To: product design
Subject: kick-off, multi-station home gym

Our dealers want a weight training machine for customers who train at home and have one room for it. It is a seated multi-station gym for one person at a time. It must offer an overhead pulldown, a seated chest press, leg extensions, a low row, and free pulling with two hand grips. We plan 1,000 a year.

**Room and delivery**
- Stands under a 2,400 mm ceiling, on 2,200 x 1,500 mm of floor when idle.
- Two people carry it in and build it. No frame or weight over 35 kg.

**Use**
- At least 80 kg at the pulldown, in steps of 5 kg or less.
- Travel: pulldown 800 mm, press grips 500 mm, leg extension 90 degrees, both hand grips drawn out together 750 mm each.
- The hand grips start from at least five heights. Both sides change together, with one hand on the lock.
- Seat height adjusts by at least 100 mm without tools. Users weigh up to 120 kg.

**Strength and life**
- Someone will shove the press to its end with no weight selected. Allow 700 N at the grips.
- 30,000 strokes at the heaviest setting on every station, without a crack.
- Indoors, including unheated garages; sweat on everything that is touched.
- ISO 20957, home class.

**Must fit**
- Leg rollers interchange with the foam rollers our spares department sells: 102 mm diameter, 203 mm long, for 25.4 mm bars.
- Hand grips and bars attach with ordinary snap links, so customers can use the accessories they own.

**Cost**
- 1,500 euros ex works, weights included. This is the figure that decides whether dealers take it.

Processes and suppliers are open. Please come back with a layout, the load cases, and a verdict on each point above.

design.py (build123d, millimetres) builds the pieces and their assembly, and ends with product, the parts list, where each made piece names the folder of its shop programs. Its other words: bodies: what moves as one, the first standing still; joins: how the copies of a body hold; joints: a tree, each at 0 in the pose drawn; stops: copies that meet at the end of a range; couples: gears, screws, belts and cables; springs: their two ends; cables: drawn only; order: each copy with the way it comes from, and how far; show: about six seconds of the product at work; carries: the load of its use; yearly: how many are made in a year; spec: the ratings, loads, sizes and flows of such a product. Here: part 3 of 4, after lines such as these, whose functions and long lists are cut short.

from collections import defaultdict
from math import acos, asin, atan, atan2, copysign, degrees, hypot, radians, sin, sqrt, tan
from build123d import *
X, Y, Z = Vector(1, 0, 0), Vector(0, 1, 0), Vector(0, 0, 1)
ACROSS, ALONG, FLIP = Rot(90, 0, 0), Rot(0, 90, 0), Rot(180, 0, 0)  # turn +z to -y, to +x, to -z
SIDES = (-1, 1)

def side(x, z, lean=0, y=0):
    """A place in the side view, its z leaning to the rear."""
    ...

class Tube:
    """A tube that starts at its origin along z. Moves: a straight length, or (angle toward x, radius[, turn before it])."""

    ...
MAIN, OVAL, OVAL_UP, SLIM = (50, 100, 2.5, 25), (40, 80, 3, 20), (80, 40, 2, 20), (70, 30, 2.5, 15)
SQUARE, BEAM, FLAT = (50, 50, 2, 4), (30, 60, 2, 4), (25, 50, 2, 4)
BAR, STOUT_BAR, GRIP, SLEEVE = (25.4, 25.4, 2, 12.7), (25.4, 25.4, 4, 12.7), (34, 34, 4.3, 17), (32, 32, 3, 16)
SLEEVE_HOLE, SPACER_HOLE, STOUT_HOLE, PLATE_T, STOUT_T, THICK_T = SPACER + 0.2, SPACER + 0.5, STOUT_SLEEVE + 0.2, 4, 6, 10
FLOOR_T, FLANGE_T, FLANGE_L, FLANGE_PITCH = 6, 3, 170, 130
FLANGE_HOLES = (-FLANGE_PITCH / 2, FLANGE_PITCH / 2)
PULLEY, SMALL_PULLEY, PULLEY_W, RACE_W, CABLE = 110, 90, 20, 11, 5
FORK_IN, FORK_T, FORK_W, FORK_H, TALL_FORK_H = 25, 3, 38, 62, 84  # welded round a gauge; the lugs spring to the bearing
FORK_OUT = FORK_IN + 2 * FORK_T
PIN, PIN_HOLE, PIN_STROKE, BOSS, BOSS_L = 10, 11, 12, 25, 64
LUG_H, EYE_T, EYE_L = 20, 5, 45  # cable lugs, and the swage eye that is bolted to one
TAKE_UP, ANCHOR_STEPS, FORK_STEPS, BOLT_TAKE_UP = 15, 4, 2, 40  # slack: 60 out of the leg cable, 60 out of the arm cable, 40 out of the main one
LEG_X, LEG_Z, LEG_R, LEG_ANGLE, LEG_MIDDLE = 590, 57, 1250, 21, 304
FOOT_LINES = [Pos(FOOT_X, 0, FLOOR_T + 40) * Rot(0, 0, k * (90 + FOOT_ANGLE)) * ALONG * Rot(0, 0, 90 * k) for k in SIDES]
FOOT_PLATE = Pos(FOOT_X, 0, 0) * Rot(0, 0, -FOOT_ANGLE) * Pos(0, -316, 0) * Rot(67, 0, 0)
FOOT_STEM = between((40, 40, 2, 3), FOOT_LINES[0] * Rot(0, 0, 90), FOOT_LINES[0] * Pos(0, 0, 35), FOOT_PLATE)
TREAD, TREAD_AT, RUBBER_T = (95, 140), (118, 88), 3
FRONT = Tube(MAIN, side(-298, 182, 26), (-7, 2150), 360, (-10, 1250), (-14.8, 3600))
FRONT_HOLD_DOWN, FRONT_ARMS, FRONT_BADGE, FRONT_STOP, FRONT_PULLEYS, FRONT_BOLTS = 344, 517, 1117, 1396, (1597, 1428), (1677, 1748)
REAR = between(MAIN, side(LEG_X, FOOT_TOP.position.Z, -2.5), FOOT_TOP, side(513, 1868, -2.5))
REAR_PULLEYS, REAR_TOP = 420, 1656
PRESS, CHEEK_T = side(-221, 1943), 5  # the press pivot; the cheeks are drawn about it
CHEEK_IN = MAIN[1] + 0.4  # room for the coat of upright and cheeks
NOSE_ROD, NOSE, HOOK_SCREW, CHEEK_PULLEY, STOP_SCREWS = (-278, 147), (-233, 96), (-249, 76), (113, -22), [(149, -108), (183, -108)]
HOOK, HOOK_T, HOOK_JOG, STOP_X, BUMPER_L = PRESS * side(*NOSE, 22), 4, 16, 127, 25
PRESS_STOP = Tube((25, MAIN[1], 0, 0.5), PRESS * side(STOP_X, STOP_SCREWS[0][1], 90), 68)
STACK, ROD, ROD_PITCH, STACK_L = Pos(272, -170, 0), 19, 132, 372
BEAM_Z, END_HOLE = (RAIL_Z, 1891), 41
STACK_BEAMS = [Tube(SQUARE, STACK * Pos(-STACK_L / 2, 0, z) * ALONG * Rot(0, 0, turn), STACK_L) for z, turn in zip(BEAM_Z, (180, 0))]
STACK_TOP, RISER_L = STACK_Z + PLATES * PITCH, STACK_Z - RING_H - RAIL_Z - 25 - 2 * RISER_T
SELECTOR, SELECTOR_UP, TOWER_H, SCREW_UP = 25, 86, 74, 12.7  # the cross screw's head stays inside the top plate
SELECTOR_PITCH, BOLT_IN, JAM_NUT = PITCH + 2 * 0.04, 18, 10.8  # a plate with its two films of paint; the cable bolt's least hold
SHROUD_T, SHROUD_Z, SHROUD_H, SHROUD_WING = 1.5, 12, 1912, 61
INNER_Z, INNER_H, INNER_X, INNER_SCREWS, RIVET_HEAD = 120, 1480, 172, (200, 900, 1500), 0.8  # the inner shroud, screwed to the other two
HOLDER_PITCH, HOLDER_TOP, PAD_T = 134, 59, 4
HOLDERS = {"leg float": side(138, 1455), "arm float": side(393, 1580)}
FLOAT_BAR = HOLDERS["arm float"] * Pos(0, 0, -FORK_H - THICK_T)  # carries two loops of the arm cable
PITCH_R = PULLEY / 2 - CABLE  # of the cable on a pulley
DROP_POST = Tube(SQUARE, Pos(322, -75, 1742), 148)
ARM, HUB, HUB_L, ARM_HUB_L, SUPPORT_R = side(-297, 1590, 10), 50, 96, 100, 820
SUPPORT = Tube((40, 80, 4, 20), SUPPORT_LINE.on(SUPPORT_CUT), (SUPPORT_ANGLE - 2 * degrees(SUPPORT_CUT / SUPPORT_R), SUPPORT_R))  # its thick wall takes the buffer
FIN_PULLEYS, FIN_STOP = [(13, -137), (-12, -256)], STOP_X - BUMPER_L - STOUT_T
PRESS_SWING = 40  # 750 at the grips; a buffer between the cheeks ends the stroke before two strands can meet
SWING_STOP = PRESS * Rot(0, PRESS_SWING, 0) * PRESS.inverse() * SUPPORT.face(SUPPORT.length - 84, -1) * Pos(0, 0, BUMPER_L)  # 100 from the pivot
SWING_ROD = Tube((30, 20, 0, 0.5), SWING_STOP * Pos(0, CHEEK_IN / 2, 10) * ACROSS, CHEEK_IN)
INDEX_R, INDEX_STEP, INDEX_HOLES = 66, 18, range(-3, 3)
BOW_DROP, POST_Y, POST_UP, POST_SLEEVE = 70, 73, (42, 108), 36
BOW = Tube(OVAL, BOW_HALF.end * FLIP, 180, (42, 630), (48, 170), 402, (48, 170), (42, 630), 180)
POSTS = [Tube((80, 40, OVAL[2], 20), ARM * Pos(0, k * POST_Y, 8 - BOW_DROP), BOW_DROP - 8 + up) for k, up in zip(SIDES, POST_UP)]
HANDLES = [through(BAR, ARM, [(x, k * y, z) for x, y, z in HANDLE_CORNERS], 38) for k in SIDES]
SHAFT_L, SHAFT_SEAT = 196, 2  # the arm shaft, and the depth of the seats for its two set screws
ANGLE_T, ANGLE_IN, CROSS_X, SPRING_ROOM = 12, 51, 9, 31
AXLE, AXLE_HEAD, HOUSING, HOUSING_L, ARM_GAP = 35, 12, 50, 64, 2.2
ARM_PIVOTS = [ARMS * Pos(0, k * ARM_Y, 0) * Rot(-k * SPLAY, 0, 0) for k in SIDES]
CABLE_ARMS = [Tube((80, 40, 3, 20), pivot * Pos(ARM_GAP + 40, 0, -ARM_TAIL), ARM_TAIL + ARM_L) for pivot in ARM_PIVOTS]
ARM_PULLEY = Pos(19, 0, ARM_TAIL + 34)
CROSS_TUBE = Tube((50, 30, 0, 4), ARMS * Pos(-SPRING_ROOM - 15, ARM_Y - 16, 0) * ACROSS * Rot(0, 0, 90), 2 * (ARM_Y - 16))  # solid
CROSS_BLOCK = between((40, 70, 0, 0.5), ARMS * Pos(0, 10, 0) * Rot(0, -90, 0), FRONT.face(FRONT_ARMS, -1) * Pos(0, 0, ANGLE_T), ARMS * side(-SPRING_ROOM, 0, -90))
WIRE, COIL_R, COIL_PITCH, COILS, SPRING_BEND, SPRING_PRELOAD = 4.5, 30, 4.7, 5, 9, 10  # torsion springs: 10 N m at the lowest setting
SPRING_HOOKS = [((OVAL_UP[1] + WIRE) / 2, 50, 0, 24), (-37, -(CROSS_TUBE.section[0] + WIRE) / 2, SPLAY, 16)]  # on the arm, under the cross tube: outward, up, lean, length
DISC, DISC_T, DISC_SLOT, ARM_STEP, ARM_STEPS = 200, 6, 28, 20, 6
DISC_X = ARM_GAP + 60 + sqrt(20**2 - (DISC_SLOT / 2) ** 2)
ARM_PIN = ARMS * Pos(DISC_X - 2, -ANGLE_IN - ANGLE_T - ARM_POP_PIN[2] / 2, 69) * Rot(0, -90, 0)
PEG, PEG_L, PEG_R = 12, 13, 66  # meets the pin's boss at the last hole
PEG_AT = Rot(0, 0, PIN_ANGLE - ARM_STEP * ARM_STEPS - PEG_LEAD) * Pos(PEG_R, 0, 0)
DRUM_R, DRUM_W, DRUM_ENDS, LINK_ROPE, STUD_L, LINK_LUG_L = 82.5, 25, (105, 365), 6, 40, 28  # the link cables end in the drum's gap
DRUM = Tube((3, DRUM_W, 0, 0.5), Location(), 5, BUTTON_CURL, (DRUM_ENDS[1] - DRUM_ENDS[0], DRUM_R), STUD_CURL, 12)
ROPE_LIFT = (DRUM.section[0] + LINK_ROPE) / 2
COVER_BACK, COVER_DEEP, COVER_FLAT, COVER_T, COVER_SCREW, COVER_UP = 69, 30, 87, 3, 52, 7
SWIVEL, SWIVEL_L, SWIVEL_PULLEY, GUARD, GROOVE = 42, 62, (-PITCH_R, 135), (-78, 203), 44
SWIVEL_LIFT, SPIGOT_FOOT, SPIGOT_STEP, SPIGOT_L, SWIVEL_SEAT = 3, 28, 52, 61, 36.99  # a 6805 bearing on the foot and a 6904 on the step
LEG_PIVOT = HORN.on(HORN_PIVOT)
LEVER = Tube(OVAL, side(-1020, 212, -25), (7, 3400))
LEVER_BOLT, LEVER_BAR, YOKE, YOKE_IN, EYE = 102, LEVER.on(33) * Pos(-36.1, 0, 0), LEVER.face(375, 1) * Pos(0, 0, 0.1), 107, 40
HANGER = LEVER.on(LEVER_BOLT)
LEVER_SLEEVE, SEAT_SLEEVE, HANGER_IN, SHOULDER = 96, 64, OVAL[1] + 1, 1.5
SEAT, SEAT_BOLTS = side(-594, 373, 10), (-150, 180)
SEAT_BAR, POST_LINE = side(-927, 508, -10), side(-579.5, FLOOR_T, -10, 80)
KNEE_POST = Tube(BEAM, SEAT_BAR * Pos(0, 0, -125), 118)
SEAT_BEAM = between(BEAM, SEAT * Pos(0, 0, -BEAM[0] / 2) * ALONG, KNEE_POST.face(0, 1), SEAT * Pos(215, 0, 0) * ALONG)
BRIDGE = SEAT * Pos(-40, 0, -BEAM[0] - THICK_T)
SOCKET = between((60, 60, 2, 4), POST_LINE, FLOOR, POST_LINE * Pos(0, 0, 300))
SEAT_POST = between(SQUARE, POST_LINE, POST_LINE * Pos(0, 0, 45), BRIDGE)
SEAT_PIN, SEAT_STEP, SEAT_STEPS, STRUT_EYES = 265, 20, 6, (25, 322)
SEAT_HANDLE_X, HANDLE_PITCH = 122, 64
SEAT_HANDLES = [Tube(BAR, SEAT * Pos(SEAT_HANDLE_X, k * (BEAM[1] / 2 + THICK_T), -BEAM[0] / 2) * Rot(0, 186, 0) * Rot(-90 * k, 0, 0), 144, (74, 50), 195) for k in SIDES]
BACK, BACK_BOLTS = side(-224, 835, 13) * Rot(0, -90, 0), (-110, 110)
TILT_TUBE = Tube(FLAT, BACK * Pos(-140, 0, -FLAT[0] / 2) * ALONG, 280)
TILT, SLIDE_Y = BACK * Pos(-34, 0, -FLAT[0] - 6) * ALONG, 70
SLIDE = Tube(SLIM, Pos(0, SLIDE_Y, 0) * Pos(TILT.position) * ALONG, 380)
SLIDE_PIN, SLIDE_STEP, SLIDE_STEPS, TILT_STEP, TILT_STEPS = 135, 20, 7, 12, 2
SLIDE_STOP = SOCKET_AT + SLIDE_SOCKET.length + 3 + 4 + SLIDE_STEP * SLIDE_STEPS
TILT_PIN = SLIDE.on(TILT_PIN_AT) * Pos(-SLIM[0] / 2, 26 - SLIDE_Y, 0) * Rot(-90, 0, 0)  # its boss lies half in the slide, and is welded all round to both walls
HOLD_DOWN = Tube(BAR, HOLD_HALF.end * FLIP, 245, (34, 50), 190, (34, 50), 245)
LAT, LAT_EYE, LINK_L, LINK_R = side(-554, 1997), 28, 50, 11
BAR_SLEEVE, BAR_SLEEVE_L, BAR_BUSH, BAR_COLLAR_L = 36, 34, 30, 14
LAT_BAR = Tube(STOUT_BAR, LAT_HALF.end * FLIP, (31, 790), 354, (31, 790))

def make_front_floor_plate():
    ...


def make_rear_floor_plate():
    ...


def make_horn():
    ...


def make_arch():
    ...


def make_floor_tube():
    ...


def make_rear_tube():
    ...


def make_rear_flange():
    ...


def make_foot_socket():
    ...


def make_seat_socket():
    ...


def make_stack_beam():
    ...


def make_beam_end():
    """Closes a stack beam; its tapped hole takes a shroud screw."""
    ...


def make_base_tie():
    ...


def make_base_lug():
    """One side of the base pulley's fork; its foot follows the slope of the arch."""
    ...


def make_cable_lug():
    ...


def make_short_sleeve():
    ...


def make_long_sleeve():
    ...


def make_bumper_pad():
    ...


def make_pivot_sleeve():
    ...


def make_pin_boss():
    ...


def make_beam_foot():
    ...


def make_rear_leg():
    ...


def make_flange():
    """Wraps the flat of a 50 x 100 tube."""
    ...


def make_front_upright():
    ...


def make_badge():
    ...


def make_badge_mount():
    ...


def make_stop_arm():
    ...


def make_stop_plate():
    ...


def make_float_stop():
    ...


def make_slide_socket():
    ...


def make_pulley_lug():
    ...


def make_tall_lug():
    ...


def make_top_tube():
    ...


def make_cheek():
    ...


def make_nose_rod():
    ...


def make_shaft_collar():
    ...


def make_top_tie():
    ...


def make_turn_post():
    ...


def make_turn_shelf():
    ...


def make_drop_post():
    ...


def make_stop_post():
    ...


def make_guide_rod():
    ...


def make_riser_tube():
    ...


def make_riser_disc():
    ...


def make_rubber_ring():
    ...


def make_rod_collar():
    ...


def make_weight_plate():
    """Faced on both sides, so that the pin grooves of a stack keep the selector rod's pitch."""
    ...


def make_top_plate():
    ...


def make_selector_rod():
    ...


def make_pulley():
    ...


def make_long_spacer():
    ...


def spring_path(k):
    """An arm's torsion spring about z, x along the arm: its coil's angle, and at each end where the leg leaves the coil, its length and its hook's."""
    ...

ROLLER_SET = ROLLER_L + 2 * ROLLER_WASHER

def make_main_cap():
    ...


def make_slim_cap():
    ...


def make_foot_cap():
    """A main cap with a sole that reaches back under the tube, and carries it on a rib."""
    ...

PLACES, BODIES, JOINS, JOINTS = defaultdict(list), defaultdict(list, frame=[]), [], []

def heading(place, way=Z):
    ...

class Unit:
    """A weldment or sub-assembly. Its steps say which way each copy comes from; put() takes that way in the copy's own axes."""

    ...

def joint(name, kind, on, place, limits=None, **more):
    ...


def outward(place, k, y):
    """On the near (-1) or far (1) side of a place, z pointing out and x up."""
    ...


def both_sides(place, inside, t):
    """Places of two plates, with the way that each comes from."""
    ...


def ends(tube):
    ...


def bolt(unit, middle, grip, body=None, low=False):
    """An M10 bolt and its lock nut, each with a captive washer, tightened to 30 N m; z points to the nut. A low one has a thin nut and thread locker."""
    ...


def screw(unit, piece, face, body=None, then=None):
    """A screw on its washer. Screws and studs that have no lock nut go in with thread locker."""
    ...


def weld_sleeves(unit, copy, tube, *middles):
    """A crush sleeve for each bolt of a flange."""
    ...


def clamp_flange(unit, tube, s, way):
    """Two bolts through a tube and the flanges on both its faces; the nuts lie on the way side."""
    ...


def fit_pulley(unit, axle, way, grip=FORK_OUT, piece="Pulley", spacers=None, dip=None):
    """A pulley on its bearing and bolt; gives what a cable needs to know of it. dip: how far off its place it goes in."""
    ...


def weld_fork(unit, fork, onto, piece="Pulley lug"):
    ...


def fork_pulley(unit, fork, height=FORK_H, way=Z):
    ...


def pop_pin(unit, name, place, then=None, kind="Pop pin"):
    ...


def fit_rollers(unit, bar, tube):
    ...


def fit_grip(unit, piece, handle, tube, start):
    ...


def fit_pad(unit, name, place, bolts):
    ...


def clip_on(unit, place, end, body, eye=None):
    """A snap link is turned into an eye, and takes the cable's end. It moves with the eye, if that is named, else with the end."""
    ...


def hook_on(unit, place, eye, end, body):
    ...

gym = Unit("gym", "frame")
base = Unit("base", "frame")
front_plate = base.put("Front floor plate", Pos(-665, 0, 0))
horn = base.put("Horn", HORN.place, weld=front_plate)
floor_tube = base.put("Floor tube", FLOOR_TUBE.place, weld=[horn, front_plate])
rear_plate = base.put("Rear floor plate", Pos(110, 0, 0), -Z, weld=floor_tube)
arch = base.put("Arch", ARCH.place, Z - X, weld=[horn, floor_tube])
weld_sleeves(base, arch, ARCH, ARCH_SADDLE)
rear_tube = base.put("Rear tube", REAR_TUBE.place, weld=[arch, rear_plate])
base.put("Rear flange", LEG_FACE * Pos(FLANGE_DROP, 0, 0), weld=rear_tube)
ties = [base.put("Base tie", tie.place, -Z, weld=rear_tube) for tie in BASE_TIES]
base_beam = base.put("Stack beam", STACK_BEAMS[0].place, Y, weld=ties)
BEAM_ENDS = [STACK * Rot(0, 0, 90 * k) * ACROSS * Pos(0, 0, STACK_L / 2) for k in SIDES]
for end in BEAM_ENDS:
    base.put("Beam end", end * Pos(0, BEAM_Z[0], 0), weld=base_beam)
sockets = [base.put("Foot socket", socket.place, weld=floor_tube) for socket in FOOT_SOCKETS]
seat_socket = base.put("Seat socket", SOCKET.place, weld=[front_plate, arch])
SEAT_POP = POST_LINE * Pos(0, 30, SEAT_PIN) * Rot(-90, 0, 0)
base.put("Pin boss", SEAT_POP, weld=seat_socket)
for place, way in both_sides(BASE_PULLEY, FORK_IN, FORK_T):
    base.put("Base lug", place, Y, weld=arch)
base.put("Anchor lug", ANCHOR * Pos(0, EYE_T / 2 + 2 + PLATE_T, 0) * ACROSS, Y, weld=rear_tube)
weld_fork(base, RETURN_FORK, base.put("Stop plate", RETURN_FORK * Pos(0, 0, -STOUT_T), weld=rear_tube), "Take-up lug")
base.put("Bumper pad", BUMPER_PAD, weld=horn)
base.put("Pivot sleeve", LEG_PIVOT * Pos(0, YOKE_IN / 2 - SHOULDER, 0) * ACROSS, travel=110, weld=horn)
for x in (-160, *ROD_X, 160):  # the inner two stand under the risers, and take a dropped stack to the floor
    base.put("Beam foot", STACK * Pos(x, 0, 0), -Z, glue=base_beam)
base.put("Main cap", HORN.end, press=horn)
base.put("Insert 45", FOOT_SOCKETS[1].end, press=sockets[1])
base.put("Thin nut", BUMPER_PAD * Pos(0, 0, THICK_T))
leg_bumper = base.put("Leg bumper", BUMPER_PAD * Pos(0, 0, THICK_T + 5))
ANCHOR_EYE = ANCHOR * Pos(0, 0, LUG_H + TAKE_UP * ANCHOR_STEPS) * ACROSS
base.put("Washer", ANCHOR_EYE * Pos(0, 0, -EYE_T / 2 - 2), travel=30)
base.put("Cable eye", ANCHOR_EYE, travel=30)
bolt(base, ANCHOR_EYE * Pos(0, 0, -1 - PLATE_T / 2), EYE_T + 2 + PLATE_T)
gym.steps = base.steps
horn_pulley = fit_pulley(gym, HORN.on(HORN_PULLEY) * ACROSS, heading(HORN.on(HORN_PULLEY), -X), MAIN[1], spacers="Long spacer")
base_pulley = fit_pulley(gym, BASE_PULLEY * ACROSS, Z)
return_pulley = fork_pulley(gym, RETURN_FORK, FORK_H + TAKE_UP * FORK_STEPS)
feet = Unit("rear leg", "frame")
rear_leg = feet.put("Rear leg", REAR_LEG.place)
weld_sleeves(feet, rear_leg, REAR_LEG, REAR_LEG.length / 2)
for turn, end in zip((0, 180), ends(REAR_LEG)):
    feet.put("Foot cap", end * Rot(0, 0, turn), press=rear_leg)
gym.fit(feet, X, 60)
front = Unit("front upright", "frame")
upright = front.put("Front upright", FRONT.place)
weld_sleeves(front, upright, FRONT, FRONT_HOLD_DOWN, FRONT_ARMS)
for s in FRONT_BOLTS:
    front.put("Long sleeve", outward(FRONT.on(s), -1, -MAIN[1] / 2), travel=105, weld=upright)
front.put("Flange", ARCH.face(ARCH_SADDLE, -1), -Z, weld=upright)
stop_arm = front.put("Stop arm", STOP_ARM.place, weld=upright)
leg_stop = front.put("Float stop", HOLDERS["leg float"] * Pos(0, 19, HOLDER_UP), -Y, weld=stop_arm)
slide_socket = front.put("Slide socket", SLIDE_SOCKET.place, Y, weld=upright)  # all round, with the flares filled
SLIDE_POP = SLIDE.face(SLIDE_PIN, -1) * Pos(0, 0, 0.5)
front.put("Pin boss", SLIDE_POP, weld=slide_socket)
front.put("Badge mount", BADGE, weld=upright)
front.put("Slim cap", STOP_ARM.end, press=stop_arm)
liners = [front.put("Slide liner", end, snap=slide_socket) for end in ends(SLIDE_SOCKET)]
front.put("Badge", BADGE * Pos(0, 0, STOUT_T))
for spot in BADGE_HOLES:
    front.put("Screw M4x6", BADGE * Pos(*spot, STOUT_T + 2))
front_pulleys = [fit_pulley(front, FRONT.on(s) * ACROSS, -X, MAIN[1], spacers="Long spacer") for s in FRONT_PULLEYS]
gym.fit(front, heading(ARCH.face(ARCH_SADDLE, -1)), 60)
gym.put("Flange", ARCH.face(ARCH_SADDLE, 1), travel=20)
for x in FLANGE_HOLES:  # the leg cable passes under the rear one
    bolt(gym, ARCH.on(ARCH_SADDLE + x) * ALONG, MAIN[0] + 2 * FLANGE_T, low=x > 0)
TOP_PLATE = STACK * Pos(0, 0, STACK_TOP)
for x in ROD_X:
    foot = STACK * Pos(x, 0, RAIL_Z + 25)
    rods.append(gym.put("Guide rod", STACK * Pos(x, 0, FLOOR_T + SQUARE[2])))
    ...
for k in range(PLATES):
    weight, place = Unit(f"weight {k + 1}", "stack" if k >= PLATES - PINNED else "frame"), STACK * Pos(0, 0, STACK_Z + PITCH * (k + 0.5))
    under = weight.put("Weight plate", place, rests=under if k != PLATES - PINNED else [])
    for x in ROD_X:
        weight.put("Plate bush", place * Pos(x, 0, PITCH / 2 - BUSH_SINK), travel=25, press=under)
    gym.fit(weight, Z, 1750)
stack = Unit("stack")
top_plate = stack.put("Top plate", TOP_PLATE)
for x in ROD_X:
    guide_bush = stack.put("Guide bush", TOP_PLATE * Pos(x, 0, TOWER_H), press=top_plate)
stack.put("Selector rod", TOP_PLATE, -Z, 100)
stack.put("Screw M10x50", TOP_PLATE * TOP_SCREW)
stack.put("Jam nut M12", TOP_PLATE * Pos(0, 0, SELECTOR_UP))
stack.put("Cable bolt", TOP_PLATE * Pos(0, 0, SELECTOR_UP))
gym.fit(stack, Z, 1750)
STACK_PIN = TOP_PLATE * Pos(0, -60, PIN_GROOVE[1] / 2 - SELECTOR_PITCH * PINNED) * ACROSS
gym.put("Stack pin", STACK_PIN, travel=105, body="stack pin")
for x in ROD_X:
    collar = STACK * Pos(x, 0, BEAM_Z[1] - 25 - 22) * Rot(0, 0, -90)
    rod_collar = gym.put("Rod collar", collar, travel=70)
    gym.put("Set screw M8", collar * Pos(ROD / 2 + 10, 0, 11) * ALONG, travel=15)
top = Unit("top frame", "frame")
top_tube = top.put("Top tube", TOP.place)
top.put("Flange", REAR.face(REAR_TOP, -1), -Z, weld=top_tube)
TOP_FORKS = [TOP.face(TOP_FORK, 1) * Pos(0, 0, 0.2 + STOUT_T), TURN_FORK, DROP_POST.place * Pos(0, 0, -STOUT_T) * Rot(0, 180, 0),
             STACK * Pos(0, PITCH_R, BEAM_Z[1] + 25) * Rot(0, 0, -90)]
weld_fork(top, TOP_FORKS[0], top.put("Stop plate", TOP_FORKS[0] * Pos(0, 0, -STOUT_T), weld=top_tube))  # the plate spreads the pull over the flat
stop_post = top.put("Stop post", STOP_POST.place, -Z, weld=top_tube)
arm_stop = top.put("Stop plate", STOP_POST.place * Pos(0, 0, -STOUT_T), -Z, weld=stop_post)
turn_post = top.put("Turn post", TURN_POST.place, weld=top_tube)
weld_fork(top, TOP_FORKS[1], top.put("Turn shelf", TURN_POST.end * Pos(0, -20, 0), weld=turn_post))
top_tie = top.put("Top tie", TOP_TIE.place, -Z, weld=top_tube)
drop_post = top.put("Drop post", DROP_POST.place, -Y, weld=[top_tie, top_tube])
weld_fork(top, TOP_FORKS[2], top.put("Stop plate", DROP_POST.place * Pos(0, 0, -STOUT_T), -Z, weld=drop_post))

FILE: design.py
top_beam = top.put("Top beam", STACK_BEAMS[1].place, -Y, weld=top_tie)
for end in BEAM_ENDS:
    top.put("Beam end", end * Pos(0, BEAM_Z[1] - END_HOLE, 0), weld=top_beam)
weld_fork(top, TOP_FORKS[3], top_tie, "Tall lug")
cheeks = [top.put("Cheek", place, way, weld=top_tube) for place, way in both_sides(PRESS, CHEEK_IN, CHEEK_T)]
CHEEK_Y = CHEEK_IN / 2 + CHEEK_T
for k, cheek in zip(SIDES, cheeks):
    top.put("Shaft collar", outward(PRESS, k, CHEEK_Y), weld=cheek)

top.put("Nose rod", outward(PRESS * side(*NOSE_ROD), -1, -CHEEK_Y), travel=120, weld=cheeks)
top.put("Swing rod", SWING_ROD.place, -Y, weld=cheeks)
top.put("Insert 50", DROP_POST.end, press=drop_post)
top_pulleys = [fork_pulley(top, fork) for fork in TOP_FORKS[:3]] + [fork_pulley(top, TOP_FORKS[3], TALL_FORK_H)]
cheek_pulley = fit_pulley(top, PRESS * side(*CHEEK_PULLEY) * ACROSS, -Z, 2 * CHEEK_Y, spacers="Long spacer")
for k, piece, (place, way) in zip(SIDES, ("Left hook", "Right hook"), both_sides(HOOK, CHEEK_IN - 2 * HOOK_T, HOOK_T)):
    top.put(piece, place, -Y, 90)
    screw(top, "Screw M8x25", outward(PRESS * side(*HOOK_SCREW), k, CHEEK_Y))
    top.put("Lock nut M8", outward(PRESS * side(*HOOK_SCREW), k, CHEEK_IN / 2 - HOOK_T) * FLIP, travel=18)
nose_pulley = fit_pulley(top, PRESS * side(*NOSE) * ACROSS, heading(side(0, 0, 170)), 2 * CHEEK_Y, "Wide pulley", "Nose spacer")
gym.fit(top, Z, 160)
for s in FRONT_BOLTS:
    bolt(gym, FRONT.on(s) * ACROSS, 2 * CHEEK_Y)
gym.put("Press stop", PRESS_STOP.place, X - Z, 100)
for k in SIDES:
    for spot in STOP_SCREWS:
        screw(gym, "Screw M10x20", outward(PRESS * side(*spot), k, CHEEK_Y))
press_bumper, swing_bumper = (gym.put("Press bumper", seat * FLIP, travel=25) for seat in (PRESS_STOP.place, SWING_STOP))

# Rear upright
rear = Unit("rear upright", "frame")
rear_upright = rear.put("Rear upright", REAR.place)
weld_sleeves(rear, rear_upright, REAR, REAR_PULLEYS, REAR_TOP)
rear.put("Upright foot", Pos(LEG_X, 0, LEG_Z + MAIN[1] / 2), -Z, weld=rear_upright)
rear.put("Main cap", REAR.end, press=rear_upright)
gym.fit(rear, X, 100)
for y in FLANGE_HOLES:
    bolt(gym, side(LEG_X, LEG_Z, -90, y), MAIN[0] + 2 * PLATE_T)
gym.put("Flange", REAR.face(REAR_TOP, 1))
clamp_flange(gym, REAR, REAR_TOP, -1)
support, REAR_FACE = Unit("rear pulleys", "frame"), REAR.face(REAR_PULLEYS, -1)
PULLEY_BAR = Tube(FLAT, REAR_FACE * Pos(0, 68, FLANGE_T + FLAT[0] / 2) * ACROSS * Rot(0, 0, 90), 136)
pulley_bar = support.put("Pulley bar", PULLEY_BAR.place, X, weld=support.put("Flange", REAR_FACE))
REAR_FORKS = [REAR_FACE * Pos(0, k * PITCH_R, FLANGE_T + FLAT[0]) for k in SIDES]

for fork_place in REAR_FORKS:
    weld_fork(support, fork_place, pulley_bar)
for end in ends(PULLEY_BAR):
    support.put("Insert 25x50", end, press=pulley_bar)
rear_pulleys = [fork_pulley(support, fork_place) for fork_place in REAR_FORKS]
gym.fit(support, heading(REAR_FACE), 40)
gym.put("Flange", REAR.face(REAR_PULLEYS, 1))
clamp_flange(gym, REAR, REAR_PULLEYS, -1)

# Floating pulleys: each hangs in a loop of cable, and rests under its stop
floating, float_pads = {}, {}
for name, place in HOLDERS.items():
    holder, forks = Unit(name), []
    if name == "leg float":
        web = holder.put("Holder web", place * Pos(0, 0, -(HOLDER_PITCH + PLATE_T) / 2))
        straps = [holder.put("Holder strap", spot, way, weld=web) for spot, way in both_sides(place, FORK_IN, FORK_T)]
    else:
        web = holder.put("Float bar", FLOAT_BAR)
        straps = [holder.put("Float strap", spot, way, weld=web) for spot, way in both_sides(place * Pos(0, 0, (HOLDER_TOP - FORK_H) / 2), FORK_IN, FORK_T)]
        forks = [FLOAT_BAR * Pos(0, k * PITCH_R, 0) * Rot(0, 0, 90 + 90 * k) * FLIP for k in SIDES]
    for fork in forks:
        weld_fork(holder, fork, web)
    holder_top = holder.put("Holder top", place * Pos(0, 0, HOLDER_TOP), weld=straps)
    float_pads[name] = holder.put("Holder pad", place * Pos(0, 0, HOLDER_TOP + PLATE_T), glue=holder_top)
    floating[name] = [fit_pulley(holder, place * Pos(0, 0, z) * ACROSS, X) for z in ((0,) if forks else (0, -HOLDER_PITCH))] + [fork_pulley(holder, fork) for fork in forks]
    gym.fit(holder, -Z, 60)

# Hold-down
hold_down = Unit("hold-down", "frame")
hold_bar = hold_down.put("Hold-down bar", HOLD_DOWN.place)
hold_down.put("Flange", FRONT.face(FRONT_HOLD_DOWN, -1), -Z, weld=hold_bar)
for end in ends(HOLD_DOWN):
    hold_down.put("Roller stop", end * Pos(0, 0, -ROLLER_SET - PLATE_T), travel=220, weld=hold_bar)
fit_rollers(hold_down, hold_bar, HOLD_DOWN)
gym.fit(hold_down, heading(FRONT.face(FRONT_HOLD_DOWN, -1)), 40)
gym.put("Flange", FRONT.face(FRONT_HOLD_DOWN, 1), travel=20)

clamp_flange(gym, FRONT, FRONT_HOLD_DOWN, 1)

# Cable arms on their pivot base
pivot_base, ARMS_FACE = Unit("pivot base", "frame"), FRONT.face(FRONT_ARMS, -1)
pivot_angle = pivot_base.put("Pivot angle", ARMS_FACE * Pos(0, 0, ANGLE_T) * FLIP)
cross_tube = pivot_base.put("Cross tube", CROSS_TUBE.place, Y, weld=pivot_base.put("Cross block", CROSS_BLOCK.place, weld=pivot_angle))
AXLES = [pivot * Rot(0, -90, 0) for pivot in ARM_PIVOTS]
housings = [pivot_base.put("Arm housing", axle, weld=cross_tube) for axle in AXLES]
arm_boss = pivot_base.put("Long pin boss", ARM_PIN, -Y, weld=pivot_angle)
for housing, axle in zip(housings, AXLES):
    for end in (FLIP, Pos(0, 0, HOUSING_L)):
        pivot_base.put("Axle bush", axle * end, travel=30, press=housing)
SPRINGS = []
for k, hand, axle in zip(SIDES, ("Left", "Right"), AXLES):
    place, (angle_wound, legs) = axle * Pos(0, 0, 1), spring_path(k)
    tips = [(place * Rot(0, 0, -k * lean) * Pos(up, k * out, z + way * (SPRING_BEND + hook_l))).position
            for way, z, (out, up, lean, hook_l) in zip(SIDES, (0, COIL_PITCH * angle_wound / 360), SPRING_HOOKS)]
    SPRINGS.append({"copy": pivot_base.put(hand + " spring", place, -Z), "from": ["frame", tips[1]], "to": [hand.lower() + " arm", tips[0]]})
gym.fit(pivot_base, heading(ARMS_FACE), 80)
COVER = FRONT.face(FRONT_ARMS, 1) * Rot(0, 0, 90)
gym.put("Cover bracket", COVER)
for x in FLANGE_HOLES:
    bolt(gym, FRONT.on(FRONT_ARMS + x) * ALONG * Pos(0, 0, (PLATE_T - ANGLE_T) / 2), MAIN[0] + ANGLE_T + PLATE_T)
DRUMS = [pivot * Pos(DISC_X + DISC_T + DRUM_W / 2, 0, 0) for pivot in ARM_PIVOTS]
arm_pulleys, swivel_pulleys, balls, discs, drum_ends = [], [], [], [], {}
for k, hand, pivot, tube, axle, drum in zip(SIDES, ("left", "right"), ARM_PIVOTS, CABLE_ARMS, AXLES, DRUMS):
    arm, swivel, HEAD = Unit(hand + " arm"), Unit(hand + " swivel"), tube.end * Pos(0, 0, STOUT_T)
    arm_top = arm.put("Arm top", tube.end)
    arm.put("Spigot", HEAD, weld=arm_top)
    arm_tube = arm.put("Arm tube", tube.place, -Z, weld=arm_top)
    arm.put("Arm end", tube.place * Pos(0, 0, -PLATE_T), -Z, weld=[arm_tube, arm.put("Stub axle", axle, weld=arm_tube)])
    DISC_AT = pivot * Pos(DISC_X + DISC_T / 2, 0, 0) * Rot(0, 0, -90 * k) * ACROSS
    discs.append(arm.put("Index disc", DISC_AT, -k * Z, weld=arm_tube))
    STRIP = drum * Rot(-k * DRUM_ENDS[0], 0, 0) * Pos(0, 0, DRUM_R) * Rot(-90 * k, 0, 0) * Rot(0, 0, 90 * k) * DRUM.at(sum(DRUM.spans[:2])).inverse()
    arm.put("Drum", STRIP, -k * Y, weld=discs[-1])
    drum_ends[k] = BUTTON_END, STUD_END = [STRIP * end * Pos(-ROPE_LIFT, 0, 0) for end in ends(DRUM)]
    BUTTON, STUD = BUTTON_END * Pos(0, 0, 6 + THICK_T), STUD_END * Pos(0, 0, 6 + STUD_L) * FLIP
    arm.put("Link lug", BUTTON * Pos(0, 0, -THICK_T) * Rot(0, 0, 90 - 90 * k), Y, weld=discs[-1])
    arm.put("Stud lug", STUD * Rot(0, 0, 90 - 90 * k), Y, weld=discs[-1])
    if hand == "left":  # the ends of the swing
        stop_peg = arm.put("Stop peg", DISC_AT * PEG_AT * Pos(0, 0, DISC_T / 2 - PEG_L), -Z, weld=discs[-1])
        arm_pad = arm.put("Holder pad", outward(pivot * Pos(ARM_GAP + 40, 0, 68), 1, OVAL_UP[1] / 2) * Rot(0, 0, 90), glue=arm_tube)
    arm_pulleys.append(fit_pulley(arm, tube.place * ARM_PULLEY * ACROSS, heading(pivot, X), OVAL_UP[1], "Small pulley", "Short spacer", heading(pivot, -Z * 6)))
    arm.put("Link button", BUTTON, travel=12, then=[heading(pivot, X) * 30])
    link_end = Unit(hand + " link stud", arm.name)
    link_end.put("Link stud", STUD)
    for turn in (Location(), FLIP):  # the nuts set the link cables taut and the two arms level
        link_end.put("Thin nut", STUD * turn * Pos(0, 0, THICK_T / 2), travel=36)
    arm.fit(link_end, heading(pivot, X), 30)
    swivel_hub = swivel.put("Swivel hub", HEAD * Pos(0, 0, SWIVEL_LIFT))
    swivel_cheeks = [swivel.put("Swivel cheek", place, Y, weld=swivel_hub) for place, way in both_sides(HEAD, FORK_IN, FORK_T)]
    swivel.put("Guard pin", outward(HEAD * side(*GUARD), -1, -FORK_OUT / 2), weld=swivel_cheeks)
    for size, z in ((6904, SPIGOT_L), (6805, SWIVEL_LIFT + 7)):
        swivel.put_pair((f"Bearing {size} outer", f"Bearing {size} inner"), (None, arm.name), HEAD * Pos(0, 0, z) * FLIP, 65, press=swivel_hub)
    swivel_pulleys.append(fit_pulley(swivel, HEAD * side(*SWIVEL_PULLEY) * ACROSS, heading(HEAD, -X)))
    arm.fit(swivel, heading(HEAD), 70)
    arm.put("Screw M6x10", HEAD * Pos(SWIVEL / 2, 0, GROOVE) * ALONG, travel=12, body=swivel.name)
    gym.fit(arm, heading(pivot, X), 92)
    for piece, z in (("Washer M12", 0), ("Lock nut M12", 4)):
        gym.put(piece, axle * Pos(0, 0, HOUSING_L + ARM_GAP + z), travel=23, body=arm.name)
    joint(arm.name, "hinge", "frame", pivot * Rot(0, -90 * k, 0), [0, ARM_STEP * ARM_STEPS])
    joint(swivel.name, "hinge", arm.name, HEAD, slack=True)  # runs free on its bearings and trails after the cable
    balls.append(Pos((HEAD * side(-103, 187)).position) * Rot(14.5 * k, -5, 0) * Rot(0, 0, -45 * k) * Rot(0, 60, 0))
arm_plunger = pop_pin(gym, "arm pin", ARM_PIN, kind="Long pop pin")
gym.put("Drum cover", COVER * Pos(0, 0, COVER_BACK - COVER_DEEP), travel=40)
for k in SIDES:
    screw(gym, "Screw M4x10", outward(COVER * Pos(0, 0, COVER_SCREW), k, COVER_FLAT + COVER_T + 0.3), then=[heading(COVER) * 200])

# Back rest: a slide for reach, and a tilting frame on its end
reach = Unit("back reach")
slide = reach.put("Back slide", SLIDE.place)
tilt_boss = reach.put("Tilt boss", outward(TILT, 1, 27), weld=slide)
reach.put("Pin boss", TILT_PIN, weld=slide)
reach.put("Tilt bush", outward(TILT, 1, 85), press=tilt_boss)
reach.put("Tilt bush", outward(TILT, -1, -27), press=tilt_boss)
tilt = Unit("back tilt")
tilt_tube = tilt.put("Tilt tube", TILT_TUBE.place)
tilt.put("Tilt axle", outward(TILT, -1, -87.3), weld=tilt_tube)
tilt_sector = tilt.put("Tilt sector", TILT * Pos(0, 23, 0) * ACROSS, X, weld=tilt_tube)
for end in ends(TILT_TUBE):
    tilt.put("Insert 25x50", end, press=tilt_tube)
fit_pad(tilt, "Back", BACK, BACK_BOLTS)
reach.fit(tilt, -Y, 70)
screw(reach, "Screw M8x16", outward(TILT, 1, 87.3), "back tilt")
tilt_plunger = pop_pin(reach, "tilt pin", TILT_PIN)
gym.fit(reach, -X, 450)
gym.put("Slim cap", SLIDE.end, body=reach.name, press=slide)
slide_stop = gym.put("Spring pin", outward(SLIDE.on(SLIDE_STOP), 1, -SLIM[1] / 2), body=reach.name, press=slide)
slide_plunger = pop_pin(gym, "reach pin", SLIDE_POP, [-X * 45, Y * 200])

# Press support and press arm
press = Unit("press")
support_tube = press.put("Support tube", SUPPORT.place)
top_hub = press.put("Top hub", PRESS * ACROSS, Y, weld=support_tube)
bottom_hub = press.put("Bottom hub", ARM * Pos(0, ARM_HUB_L / 2, 0) * ACROSS, -Y, weld=support_tube)
fins = [press.put("Fin", place, X, weld=support_tube) for place, way in both_sides(PRESS, FORK_IN, FORK_T)]
fin_pads = [press.put("Fin pad", PRESS * side(FIN_STOP, STOP_SCREWS[0][1], 90, k * (FORK_IN + FORK_T) / 2), weld=fin) for k, fin in zip(SIDES, fins)]
sector = press.put("Sector", ARM * Pos(0, ARM_HUB_L / 2, 0) * ACROSS, -Z, weld=[bottom_hub, support_tube])
for k in SIDES:
    press.put_pair(("Bearing 6004 outer", "Bearing 6004 inner"), (None, "frame"), outward(PRESS, k, HUB_L / 2 - 11), press=top_hub)
    press.put("Arm bush", outward(ARM, k, ARM_HUB_L / 2), press=bottom_hub)
press_pulleys = [fit_pulley(press, PRESS * side(*spot) * ACROSS, heading(side(0, 0, 132)), piece=piece) for spot, piece in zip(FIN_PULLEYS, ("Small pulley", "Pulley"))]
gym.fit(press, -X - Z, 150)
gym.put("Press shaft", outward(PRESS, -1, -69), travel=145)
for k in SIDES:
    gym.put("Set screw M6", outward(PRESS, k, CHEEK_Y) * Pos(16, 0, 7) * ALONG, travel=10)
press_arm = Unit("press arm")
bow = press_arm.put("Press bow", BOW.place)
posts = [press_arm.put(piece, post.place, weld=bow) for piece, post in zip(("Short post", "Long post"), POSTS)]
POST_SLEEVES = [outward(ARM, k, ARM_HUB_L / 2 + 2.5) * Rot(0, 0, 90 * k) for k in SIDES]
for post, place in zip(posts, POST_SLEEVES):
    press_arm.put("Post sleeve", place, weld=post)
PRESS_POP = outward(ARM * Pos(0, 0, INDEX_R), 1, ARM_HUB_L / 2 + 2.5)
press_arm.put("Stout pin boss", PRESS_POP, weld=posts[1])
handles = [press_arm.put(piece, tube.place, weld=bow) for piece, tube in zip(("Left handle", "Right handle"), HANDLES)]  # to both walls; the far one through the open end
PRESS_GRIP, SEAT_GRIP = 93, 40
for piece, handle, tube in zip(("Left grip", "Right grip"), handles, HANDLES):
    fit_grip(press_arm, piece, handle, tube, PRESS_GRIP)
for end in ends(BOW):
    press_arm.put("Oval cap", end, press=bow)
gym.fit(press_arm, heading(ARM, -Z), 140)
gym.put("Arm shaft", outward(ARM, -1, -SHAFT_L / 2) * Rot(0, 0, -90), travel=200, body="press arm")
for k in SIDES:
    gym.put("Set screw M8", ARM * Pos(BAR[3] - SHAFT_SEAT + 10, k * POST_Y, 0) * ALONG, travel=35, body="press arm")
for post, tube in zip(posts, POSTS):
    gym.put("Oval cap", tube.end * Rot(0, 0, 90), travel=15, body="press arm", press=post)
gym.body = "press arm"
press_plunger = pop_pin(gym, "press pin", PRESS_POP, kind="Stout pop pin")
gym.body = "frame"

# Seat
STRUT = POST_LINE * Pos(0, 0, STRUT_EYES[0])
gym.put_pair(("Gas strut rod", "Gas strut cylinder"), (None, "seat"), STRUT, 320)
bolt(gym, STRUT * ALONG * FLIP, SOCKET.section[0])
gym.put("Seat liner", SOCKET.end, travel=170, snap=seat_socket)
seat = Unit("seat")
seat_beam = seat.put("Seat beam", SEAT_BEAM.place)
HANDLE_SPOT = SEAT * Pos(SEAT_HANDLE_X, 0, -BEAM[0] / 2)
HANDLE_BOLTS = [HANDLE_SPOT * Pos(k * HANDLE_PITCH / 2, 0, 0) * ACROSS for k in SIDES]
for place in HANDLE_BOLTS:
    seat.put("Beam sleeve", place * Pos(0, 0, -BEAM[1] / 2), travel=65, weld=seat_beam)
knee_post = seat.put("Knee post", KNEE_POST.place, -X, weld=seat_beam)
seat.put("Seat sleeve", outward(SEAT_BAR, -1, -SEAT_SLEEVE / 2), X, weld=knee_post)
bridge = seat.put("Seat bridge", BRIDGE * Pos(0, 40, 0), -Z, weld=seat_beam)
seat_post = seat.put("Seat post", SEAT_POST.place, -Z, weld=bridge)
seat.put("Insert 30x60", SEAT_BEAM.end, press=seat_beam)
seat.put("Insert 30x60", KNEE_POST.place * FLIP, press=knee_post)
for k, tube, (place, way) in zip(SIDES, SEAT_HANDLES, both_sides(HANDLE_SPOT, BEAM[1], THICK_T)):
    unit = Unit(f"seat handle {k + 2}", "seat")
    handle = unit.put("Seat handle", tube.place, weld=unit.put("Handle plate", place))
    fit_grip(unit, "Seat grip", handle, tube, SEAT_GRIP)
    seat.fit(unit, k * Y, 40)
for place in HANDLE_BOLTS:
    bolt(seat, place, BEAM[1] + 2 * THICK_T)
fit_pad(seat, "Seat", SEAT, SEAT_BOLTS)
SEAT_ROLLERS = Tube(BAR, outward(SEAT_BAR, -1, -SEAT_SLEEVE / 2 - ROLLER_SET), SEAT_SLEEVE + 2 * ROLLER_SET)
fit_rollers(seat, seat.put("Seat bar", SEAT_ROLLERS.place, travel=290), SEAT_ROLLERS)
gym.fit(seat, heading(POST_LINE), 290)
bolt(gym, POST_LINE * Pos(0, 0, STRUT_EYES[1]) * ACROSS, SQUARE[1], "seat")
seat_plunger = pop_pin(gym, "seat pin", SEAT_POP)

# Leg lever
leg = Unit("leg lever")
lever_tube = leg.put("Lever tube", LEVER.place)
leg.put("Lever boss", outward(HANGER, -1, -OVAL[1] / 2), travel=85, weld=lever_tube)
yoke = leg.put("Lever yoke", YOKE, weld=lever_tube)
eyes = [leg.put("Lever eye", outward(LEG_PIVOT, k, YOKE_IN / 2), weld=yoke) for k in SIDES]
LUG_FOOT = LEVER.face(27, 1) * Pos(0, 0, 0.1 + PLATE_T)

leg.put("Cable lug", LUG_FOOT * Pos(0, PLATE_T / 2, 0) * ACROSS, Y, weld=leg.put("Lug pad", LUG_FOOT * Pos(0, 0, -PLATE_T), weld=lever_tube))
for end in ends(LEVER):
    leg.put("Oval cap", end, press=lever_tube)
LEG_EYE = LUG_FOOT * side(0, LUG_H, 82)  # unclipped, the cable serves the low row; its ball can't pass the horn's slot
LEG_LINK = LEG_EYE * Pos(0, 0, 2.2 + LINK_L)
clip_on(leg, LEG_LINK, LEG_LINK * Pos(0, 0, 2), "leg eye")
for k, eye in zip(SIDES, eyes):
    leg.put("Shim", outward(LEG_PIVOT, k, YOKE_IN / 2 - SHOULDER), body="frame")
    leg.put_pair(("Bearing 6201 outer", "Bearing 6201 inner"), (None, "frame"), outward(LEG_PIVOT, k, YOKE_IN / 2), press=eye)
hanger = Unit("roller hanger")
leg.put("Hanger bush", outward(HANGER, -1, -HANGER_IN / 2), travel=85, body=hanger.name)
lever_sleeve = hanger.put("Lever sleeve", outward(LEVER_BAR, -1, -LEVER_SLEEVE / 2))
for place, way in both_sides(HANGER, HANGER_IN, PLATE_T):
    hanger.put("Hanger link", place, way, weld=lever_sleeve)
leg.fit(hanger, heading(HANGER, -X), 60)
bolt(leg, HANGER * ACROSS, HANGER_IN + 2 * PLATE_T, hanger.name)
LEVER_ROLLERS = Tube(BAR, outward(LEVER_BAR, -1, -LEVER_SLEEVE / 2 - ROLLER_SET), LEVER_SLEEVE + 2 * ROLLER_SET)
leg.body = hanger.name
fit_rollers(leg, leg.put("Lever bar", LEVER_ROLLERS.place, travel=320), LEVER_ROLLERS)
gym.fit(leg, heading(YOKE, -Z), 80)
gym.put("Lever shaft", outward(LEG_PIVOT, -1, -(YOKE_IN + 19.5) / 2), travel=130)
for k in SIDES:
    screw(gym, "Screw M8x16", outward(LEG_PIVOT, k, YOKE_IN / 2 + 10))

# Shrouds, foot plate, pulldown bar and strap handles
for k, piece, end in zip(SIDES, ("Front shroud", "Rear shroud"), BEAM_ENDS):
    guard = Unit(piece.lower(), "frame")
    sheet = guard.put(piece, end * Pos(0, SHROUD_Z, THICK_T) * Rot(0, 0, 90) * FLIP)
    for z in INNER_SCREWS:
        guard.put("Rivet nut", outward(STACK * Pos(k * INNER_X, 0, z), 1, SHROUD_WING + SHROUD_T), travel=20, press=sheet)
    gym.fit(guard, Z, 1960)
    for z in (BEAM_Z[0] + END_HOLE, BEAM_Z[1]):
        screw(gym, "Screw M10x16", end * Pos(0, z, THICK_T + SHROUD_T))
gym.put("Inner shroud", outward(STACK * Pos(0, 0, INNER_Z), 1, SHROUD_WING + SHROUD_T + RIVET_HEAD), travel=5, then=[X * 420])  # slides in from the rear
for k in SIDES:
    for z in INNER_SCREWS:
        screw(gym, "Screw M4x10", outward(STACK * Pos(k * INNER_X, 0, z), 1, SHROUD_WING + 2 * SHROUD_T + RIVET_HEAD))
foot = Unit("foot plate")
foot_plate = foot.put("Foot plate", FOOT_PLATE)

foot.put("Foot stem", FOOT_STEM.place, -Z, weld=foot_plate)
for k in SIDES:
    foot.put("Tread", FOOT_PLATE * Pos(k * TREAD_AT[0], TREAD_AT[1], STOUT_T), glue=foot_plate)
gym.fit(foot, heading(FOOT_LINES[0]), 90)
lat, swivel = Unit("bar swing"), Unit("bar hanger", "bar swing")
lat_bar = lat.put("Pulldown bar", LAT_BAR.place, body="bar roll")
bar_sleeve = swivel.put("Bar sleeve", outward(LAT, 1, -BAR_SLEEVE_L / 2))
bar_eye = swivel.put("Bar eye", LAT * Pos(0, PLATE_T / 2, 0) * ACROSS, weld=bar_sleeve)
swivel.put("Bar bush", outward(LAT, 1, -(BAR_SLEEVE_L + 1) / 2), press=bar_sleeve)
lat.steps += [{"group": swivel.name, "steps": swivel.steps}, {"put": ["@" + swivel.name], "along": lat_bar}]
for k in SIDES:
    COLLAR = outward(LAT, k, BAR_SLEEVE_L / 2 + 1)
    lat.thread("Bar collar", COLLAR, lat_bar, "bar roll")
    lat.put("Set screw M6", COLLAR * Pos(-BAR[3] - 6, 0, BAR_COLLAR_L / 2) * Rot(0, -90, 0), travel=10, body="bar roll")
for end in ends(LAT_BAR):
    lat.thread("Bar grip", end * FLIP, lat_bar, "bar roll", press=lat_bar)
    lat.put("Insert 25", end, body="bar roll", press=lat_bar)
LAT_LINK = LAT * Pos(0, 0, LAT_EYE + 2.7 + LINK_L)
LAT_END = LAT_LINK * Pos(0, 0, 2) * Rot(0, 115, 0)
LAT_BALL = LAT_END * Pos(0, 0, 31)
gym.fit(hook_on(lat, LAT_LINK, bar_eye, LAT_END, "pulldown"), Z - X, 150)
for k, hand, ball in zip(SIDES, ("left", "right"), balls):
    strap, EYE_AT = Unit(hand + " strap"), ball * Pos(0, 0, -31)
    LINK = EYE_AT * Rot(0, -60, 0) * Pos(0, 0, -2)
    HANDLE = LINK * Pos(0, 0, -LINK_L - 8) * Rot(0, 0, 90 * k)
    handle_eye, _ = strap.put_pair(("Handle ring", "Strap handle"), (None, None), HANDLE)
    gym.fit(hook_on(strap, LINK, handle_eye, EYE_AT, hand + " handle"), heading(ball, -Z), 100)

LEG_SWING, HANGER_SWING, STACK_RISE = 160, 125, BEAM_Z[1] - 25 - 22 - STACK_TOP - TOWER_H - 3
joint("stack", "slide", "frame", TOP_PLATE, [0, STACK_RISE], holds_by="hand")  # it hangs on the main cable
joint("stack pin", "slide", "stack", STACK_PIN, [0, 105], comes_out=True)
joint("press", "hinge", "frame", PRESS * Rot(-90, 0, 0), [0, PRESS_SWING], holds_by="hand")  # its cable draws it back
joint("press arm", "hinge", "press", ARM * Rot(-90, 0, 0), [INDEX_STEP * INDEX_HOLES[0], 78],
      after={"press pin": PIN_STROKE, "left swivel": 65, "right swivel": -65}, holds_by=[press_plunger, sector])  # the grips brush the hanging straps aside
joint("leg lever", "hinge", "frame", LEG_PIVOT * Rot(-90, 0, 0), [0, LEG_SWING], holds_by="hand")  # its cable draws it back; a leg takes it to 110, and past 125 the cable lies on the bumper
joint("roller hanger", "hinge", "leg lever", HANGER * Rot(-90, 0, 0), [0, HANGER_SWING], holds_by="hand")  # the rollers find the shins by themselves
joint("leg eye", "hinge", "leg lever", LEG_EYE * ACROSS, slack=True)
joint("bar roll", "hinge", "bar swing", LAT * ACROSS, holds_by="hand")
joint("seat", "slide", "frame", POST_LINE, [0, SEAT_STEP * SEAT_STEPS], after={"seat pin": PIN_STROKE}, holds_by=[seat_plunger, seat_post])
joint("back reach", "slide", "frame", SLIDE.place * FLIP, [0, SLIDE_STEP * SLIDE_STEPS], after={"reach pin": PIN_STROKE}, holds_by=[slide_plunger, slide])
joint("back tilt", "hinge", "back reach", TILT * Rot(-90, 0, 0), [-17, TILT_STEP * TILT_STEPS], after={"tilt pin": PIN_STROKE}, holds_by=[tilt_plunger, tilt_sector])
joint("foot plate", "slide", "frame", FOOT_LINES[0], [0, 90], loose=True)
for entry in JOINTS:
    if entry["name"] == "arm pin":
        entry.update(holds_by="hand")  # held out by hand; its own spring and its weight send it back
    if entry["name"] in ("left arm", "right arm"):
        entry.update(after={"arm pin": PIN_STROKE}, holds_by=[arm_plunger, discs[0]])  # the right arm is held through the link cables


def cable(start, wheels, end, d=CABLE):
    """From (body, place) over (pulley, 1 or -1 for the way round) to (body, place)."""
    def touch(wheel, way, target, sign):
        p = (wheel[1].inverse() * Pos(target)).position
        return degrees(atan2(p.Y, p.X) + sign * way * acos(min(1, wheel[2] / hypot(p.X, p.Y))))

    def rim(wheel, angle):
        return wheel[1] * Rot(0, 0, angle) * Pos(wheel[2], 0, 0)

    spans = [[place.position] * 2 for place in (start[1], *[wheel[1] for wheel, way in wheels], end[1])]
    for _ in range(3):
        wraps = [(touch(wheel, way, spans[k][1], 1), touch(wheel, way, spans[k + 2][0], -1)) for k, (wheel, way) in enumerate(wheels)]
        spans[1:-1] = [[rim(wheel, angle).position for angle in wrap] for (wheel, way), wrap in zip(wheels, wraps)]
    points = [[start[0], spans[0][0], (spans[1][0] - spans[0][0]).normalized()]]
    for (wheel, way), (first, last) in zip(wheels, wraps):
        places = [rim(wheel, first + way * ((way * (last - first)) % 360) * k / 3) for k in range(4)]
        points += [[wheel[0], place.position, heading(place, way * Y)] for place in places]
    return {"d": d, "finish": "black plastic", "through": points + [[end[0], spans[-1][0], (spans[-1][0] - spans[-2][1]).normalized()]]}


def lanyard(a, b, turns=30):
    """A coiled cord from the cable bolt to the stack pin."""
    line = Plane(a, z_dir=Vector(b) - Vector(a)).location
    coil = [line * Rot(0, 0, 90 * k) * Pos(9, 0, (Vector(b) - Vector(a)).length * k / turns / 4) for k in range(4 * turns + 1)]
    return {"d": 4, "finish": "black plastic", "through": [["stack", (TOP_PLATE * Pos(0, -6, SELECTOR_UP + JAM_NUT + 2)).position, (Z - Y).normalized()],
            ["stack", Vector(a) + (-22, 40, 8), (X - 2 * Y).normalized()], *[["stack", place.position, heading(place, Y)] for place in coil],
            ["stack", Vector(b) + (-57, 35, -40), (Y - 2 * X).normalized()], ["stack pin", (STACK_PIN * Pos(11, 0, 14)).position, -X]]}


def over(ball, height=15):
    return Pos(ball.position + Z * height)


def link(k):
    """A crossed cable from its stud over one arm's drum to its button under the other's, where it has wrap for the arms' whole swing."""
    bodies, radius = {-1: "left arm", 1: "right arm"}, DRUM_R + ROPE_LIFT
    drums = {j: drum * Pos((LINK_ROPE / 2 + 1) * k, 0, 0) for j, drum in zip(SIDES, DRUMS)}
    first, last = ((bodies[j], drums[j] * Rot(-j * angle, 0, 0) * Pos(0, 0, radius + 0.1)) for j, angle in ((k, DRUM_ENDS[1]), (-k, DRUM_ENDS[0])))
    rope = cable(first, [((bodies[j], drums[j] * ALONG, radius), j) for j in (k, -k)], last, LINK_ROPE)
    stud, button = drum_ends[k][1], drum_ends[-k][0]
    rope["through"] = [*[[bodies[k], (stud * Pos(0, 0, s)).position, -heading(stud)] for s in (6, -DRUM.moves[-1])], *rope["through"],
                       *[[bodies[-k], (button * Pos(0, 0, s)).position, heading(button)] for s in (6, 6 + THICK_T + 11)]]
    return rope | {"finish": "zinc steel"}


CABLES = [  # 7 x 19 wire rope. Main, leg and arm cable: jacketed to 5, breaking at 9 kN, loaded to 1. Two link cables: 6, breaking at 23 kN, loaded to 3.3
    cable(("frame", over(LAT_BALL)),
          [(nose_pulley, -1), (cheek_pulley, -1), (press_pulleys[0], 1), (front_pulleys[0], -1), (press_pulleys[1], 1), (front_pulleys[1], -1), (floating["leg float"][0], 1),
           (top_pulleys[0], -1), (floating["arm float"][0], 1), (top_pulleys[1], 1), (top_pulleys[2], -1), (top_pulleys[3], -1)], ("stack", TOP_PLATE * Pos(0, 0, SELECTOR_UP + JAM_NUT + BOLT_TAKE_UP + 36))),
    cable(("leg eye", LEG_LINK * Pos(0, 0, 47)), [(horn_pulley, 1), (base_pulley, 1), (floating["leg float"][1], -1)], ("frame", ANCHOR_EYE * Pos(0, EYE_L, 0))),
    cable(("left swivel", over(balls[0])),
          [(swivel_pulleys[0], -1), (arm_pulleys[0], 1), (rear_pulleys[0], 1), (floating["arm float"][1], -1), (return_pulley, 1), (floating["arm float"][2], -1), (rear_pulleys[1], -1),
           (arm_pulleys[1], -1), (swivel_pulleys[1], 1)], ("right swivel", over(balls[1]))),
    *[link(k) for k in SIDES],
    lanyard((310, -260, 696), (392, -315, 542)),
]
CABLES[1]["through"].insert(0, ["leg lever", (LEG_EYE * Pos(0, 0, 16)).position, heading(LEG_EYE)])


def ball_stop(name, rope, end, ball, pull, **more):
    """A cable ends in its ball stop, which jams between the pulley and its guard rod, and which the hand pulls away."""
    points, parent = rope["through"], rope["through"][end][0]
    joint(name, "slide", parent, Plane(over(ball, 14).position, z_dir=pull).location, [0, 900], slack=True, **more)
    for body, height in ((parent, 14), (name, 13)):
        points.insert(len(points) if end else 0, [body, over(ball, height).position, pull if end else -pull])


ball_stop("pulldown", CABLES[0], 0, LAT_BALL, -Z, after={"bar swing": 75})
for hand, end, ball, pivot in zip(("left", "right"), (0, -1), balls, ARM_PIVOTS):
    ball_stop(hand + " handle", CABLES[2], end, ball, heading(pivot * Rot(0, 15, 0), -X))
for name, place in HOLDERS.items():  # a float drops half as far as the stack rises
    joint(name, "slide", "frame", place * FLIP, [0, 580], slack=True)  # each hangs in its cables and has no guide

def copies(piece, part):
    return [place * part for place in PLACES[piece]]


if __name__ == "__main__":
    assembly = Compound(children=[
        *copies("Front floor plate", make_front_floor_plate()),  # Front floor plate
        *copies("Horn", make_horn()),  # Horn
        *copies("Floor tube", make_floor_tube()),  # Floor tube
        *copies("Rear floor plate", make_rear_floor_plate()),  # Rear floor plate
        *copies("Arch", make_arch()),  # Arch
        *copies("Short sleeve", make_short_sleeve()),  # Short sleeve
        *copies("Rear tube", make_rear_tube()),  # Rear tube
        *copies("Rear flange", make_rear_flange()),  # Rear flange
        *copies("Base tie", make_base_tie()),  # Base tie
        *copies("Stack beam", make_stack_beam()),  # Stack beam
        *copies("Beam end", make_beam_end()),  # Beam end
        *copies("Foot socket", make_foot_socket()),  # Foot socket
        *copies("Seat socket", make_seat_socket()),  # Seat socket
        *copies("Pin boss", make_pin_boss()),  # Pin boss
        *copies("Base lug", make_base_lug()),  # Base lug
        *copies("Cable lug", make_cable_lug()),  # Cable lug
        *copies("Bumper pad", make_bumper_pad()),  # Bumper pad
        *copies("Pivot sleeve", make_pivot_sleeve()),  # Pivot sleeve
        *copies("Beam foot", make_beam_foot()),  # Beam foot
        *copies("Main cap", make_main_cap()),  # Main cap
        *copies("Pulley", make_pulley()),  # Pulley
        *copies("Long spacer", make_long_spacer()),  # Long spacer
        *copies("Rear leg", make_rear_leg()),  # Rear leg
        *copies("Foot cap", make_foot_cap()),  # Foot cap
        *copies("Front upright", make_front_upright()),  # Front upright
        *copies("Long sleeve", make_long_sleeve()),  # Long sleeve
        *copies("Flange", make_flange()),  # Flange
        *copies("Stop arm", make_stop_arm()),  # Stop arm
        *copies("Float stop", make_float_stop()),  # Float stop
        *copies("Slide socket", make_slide_socket()),  # Slide socket
        *copies("Badge mount", make_badge_mount()),  # Badge mount
        *copies("Slim cap", make_slim_cap()),  # Slim cap
        *copies("Badge", make_badge()),  # Badge
        *copies("Guide rod", make_guide_rod()),  # Guide rod
        *copies("Riser tube", make_riser_tube()),  # Riser tube
        *copies("Riser disc", make_riser_disc()),  # Riser disc
        *copies("Rubber ring", make_rubber_ring()),  # Rubber ring
        *copies("Weight plate", make_weight_plate()),  # Weight plate
        *copies("Top plate", make_top_plate()),  # Top plate
        *copies("Selector rod", make_selector_rod()),  # Selector rod
        *copies("Rod collar", make_rod_collar()),  # Rod collar
        *copies("Top tube", make_top_tube()),  # Top tube
        *copies("Pulley lug", make_pulley_lug()),  # Pulley lug
        *copies("Stop post", make_stop_post()),  # Stop post
        *copies("Stop plate", make_stop_plate()),  # Stop plate
        *copies("Turn post", make_turn_post()),  # Turn post
        *copies("Turn shelf", make_turn_shelf()),  # Turn shelf
        *copies("Top tie", make_top_tie()),  # Top tie
        *copies("Drop post", make_drop_post()),  # Drop post
        *copies("Tall lug", make_tall_lug()),  # Tall lug
        *copies("Cheek", make_cheek()),  # Cheek
        *copies("Shaft collar", make_shaft_collar()),  # Shaft collar
        *copies("Nose rod", make_nose_rod()),  # Nose rod
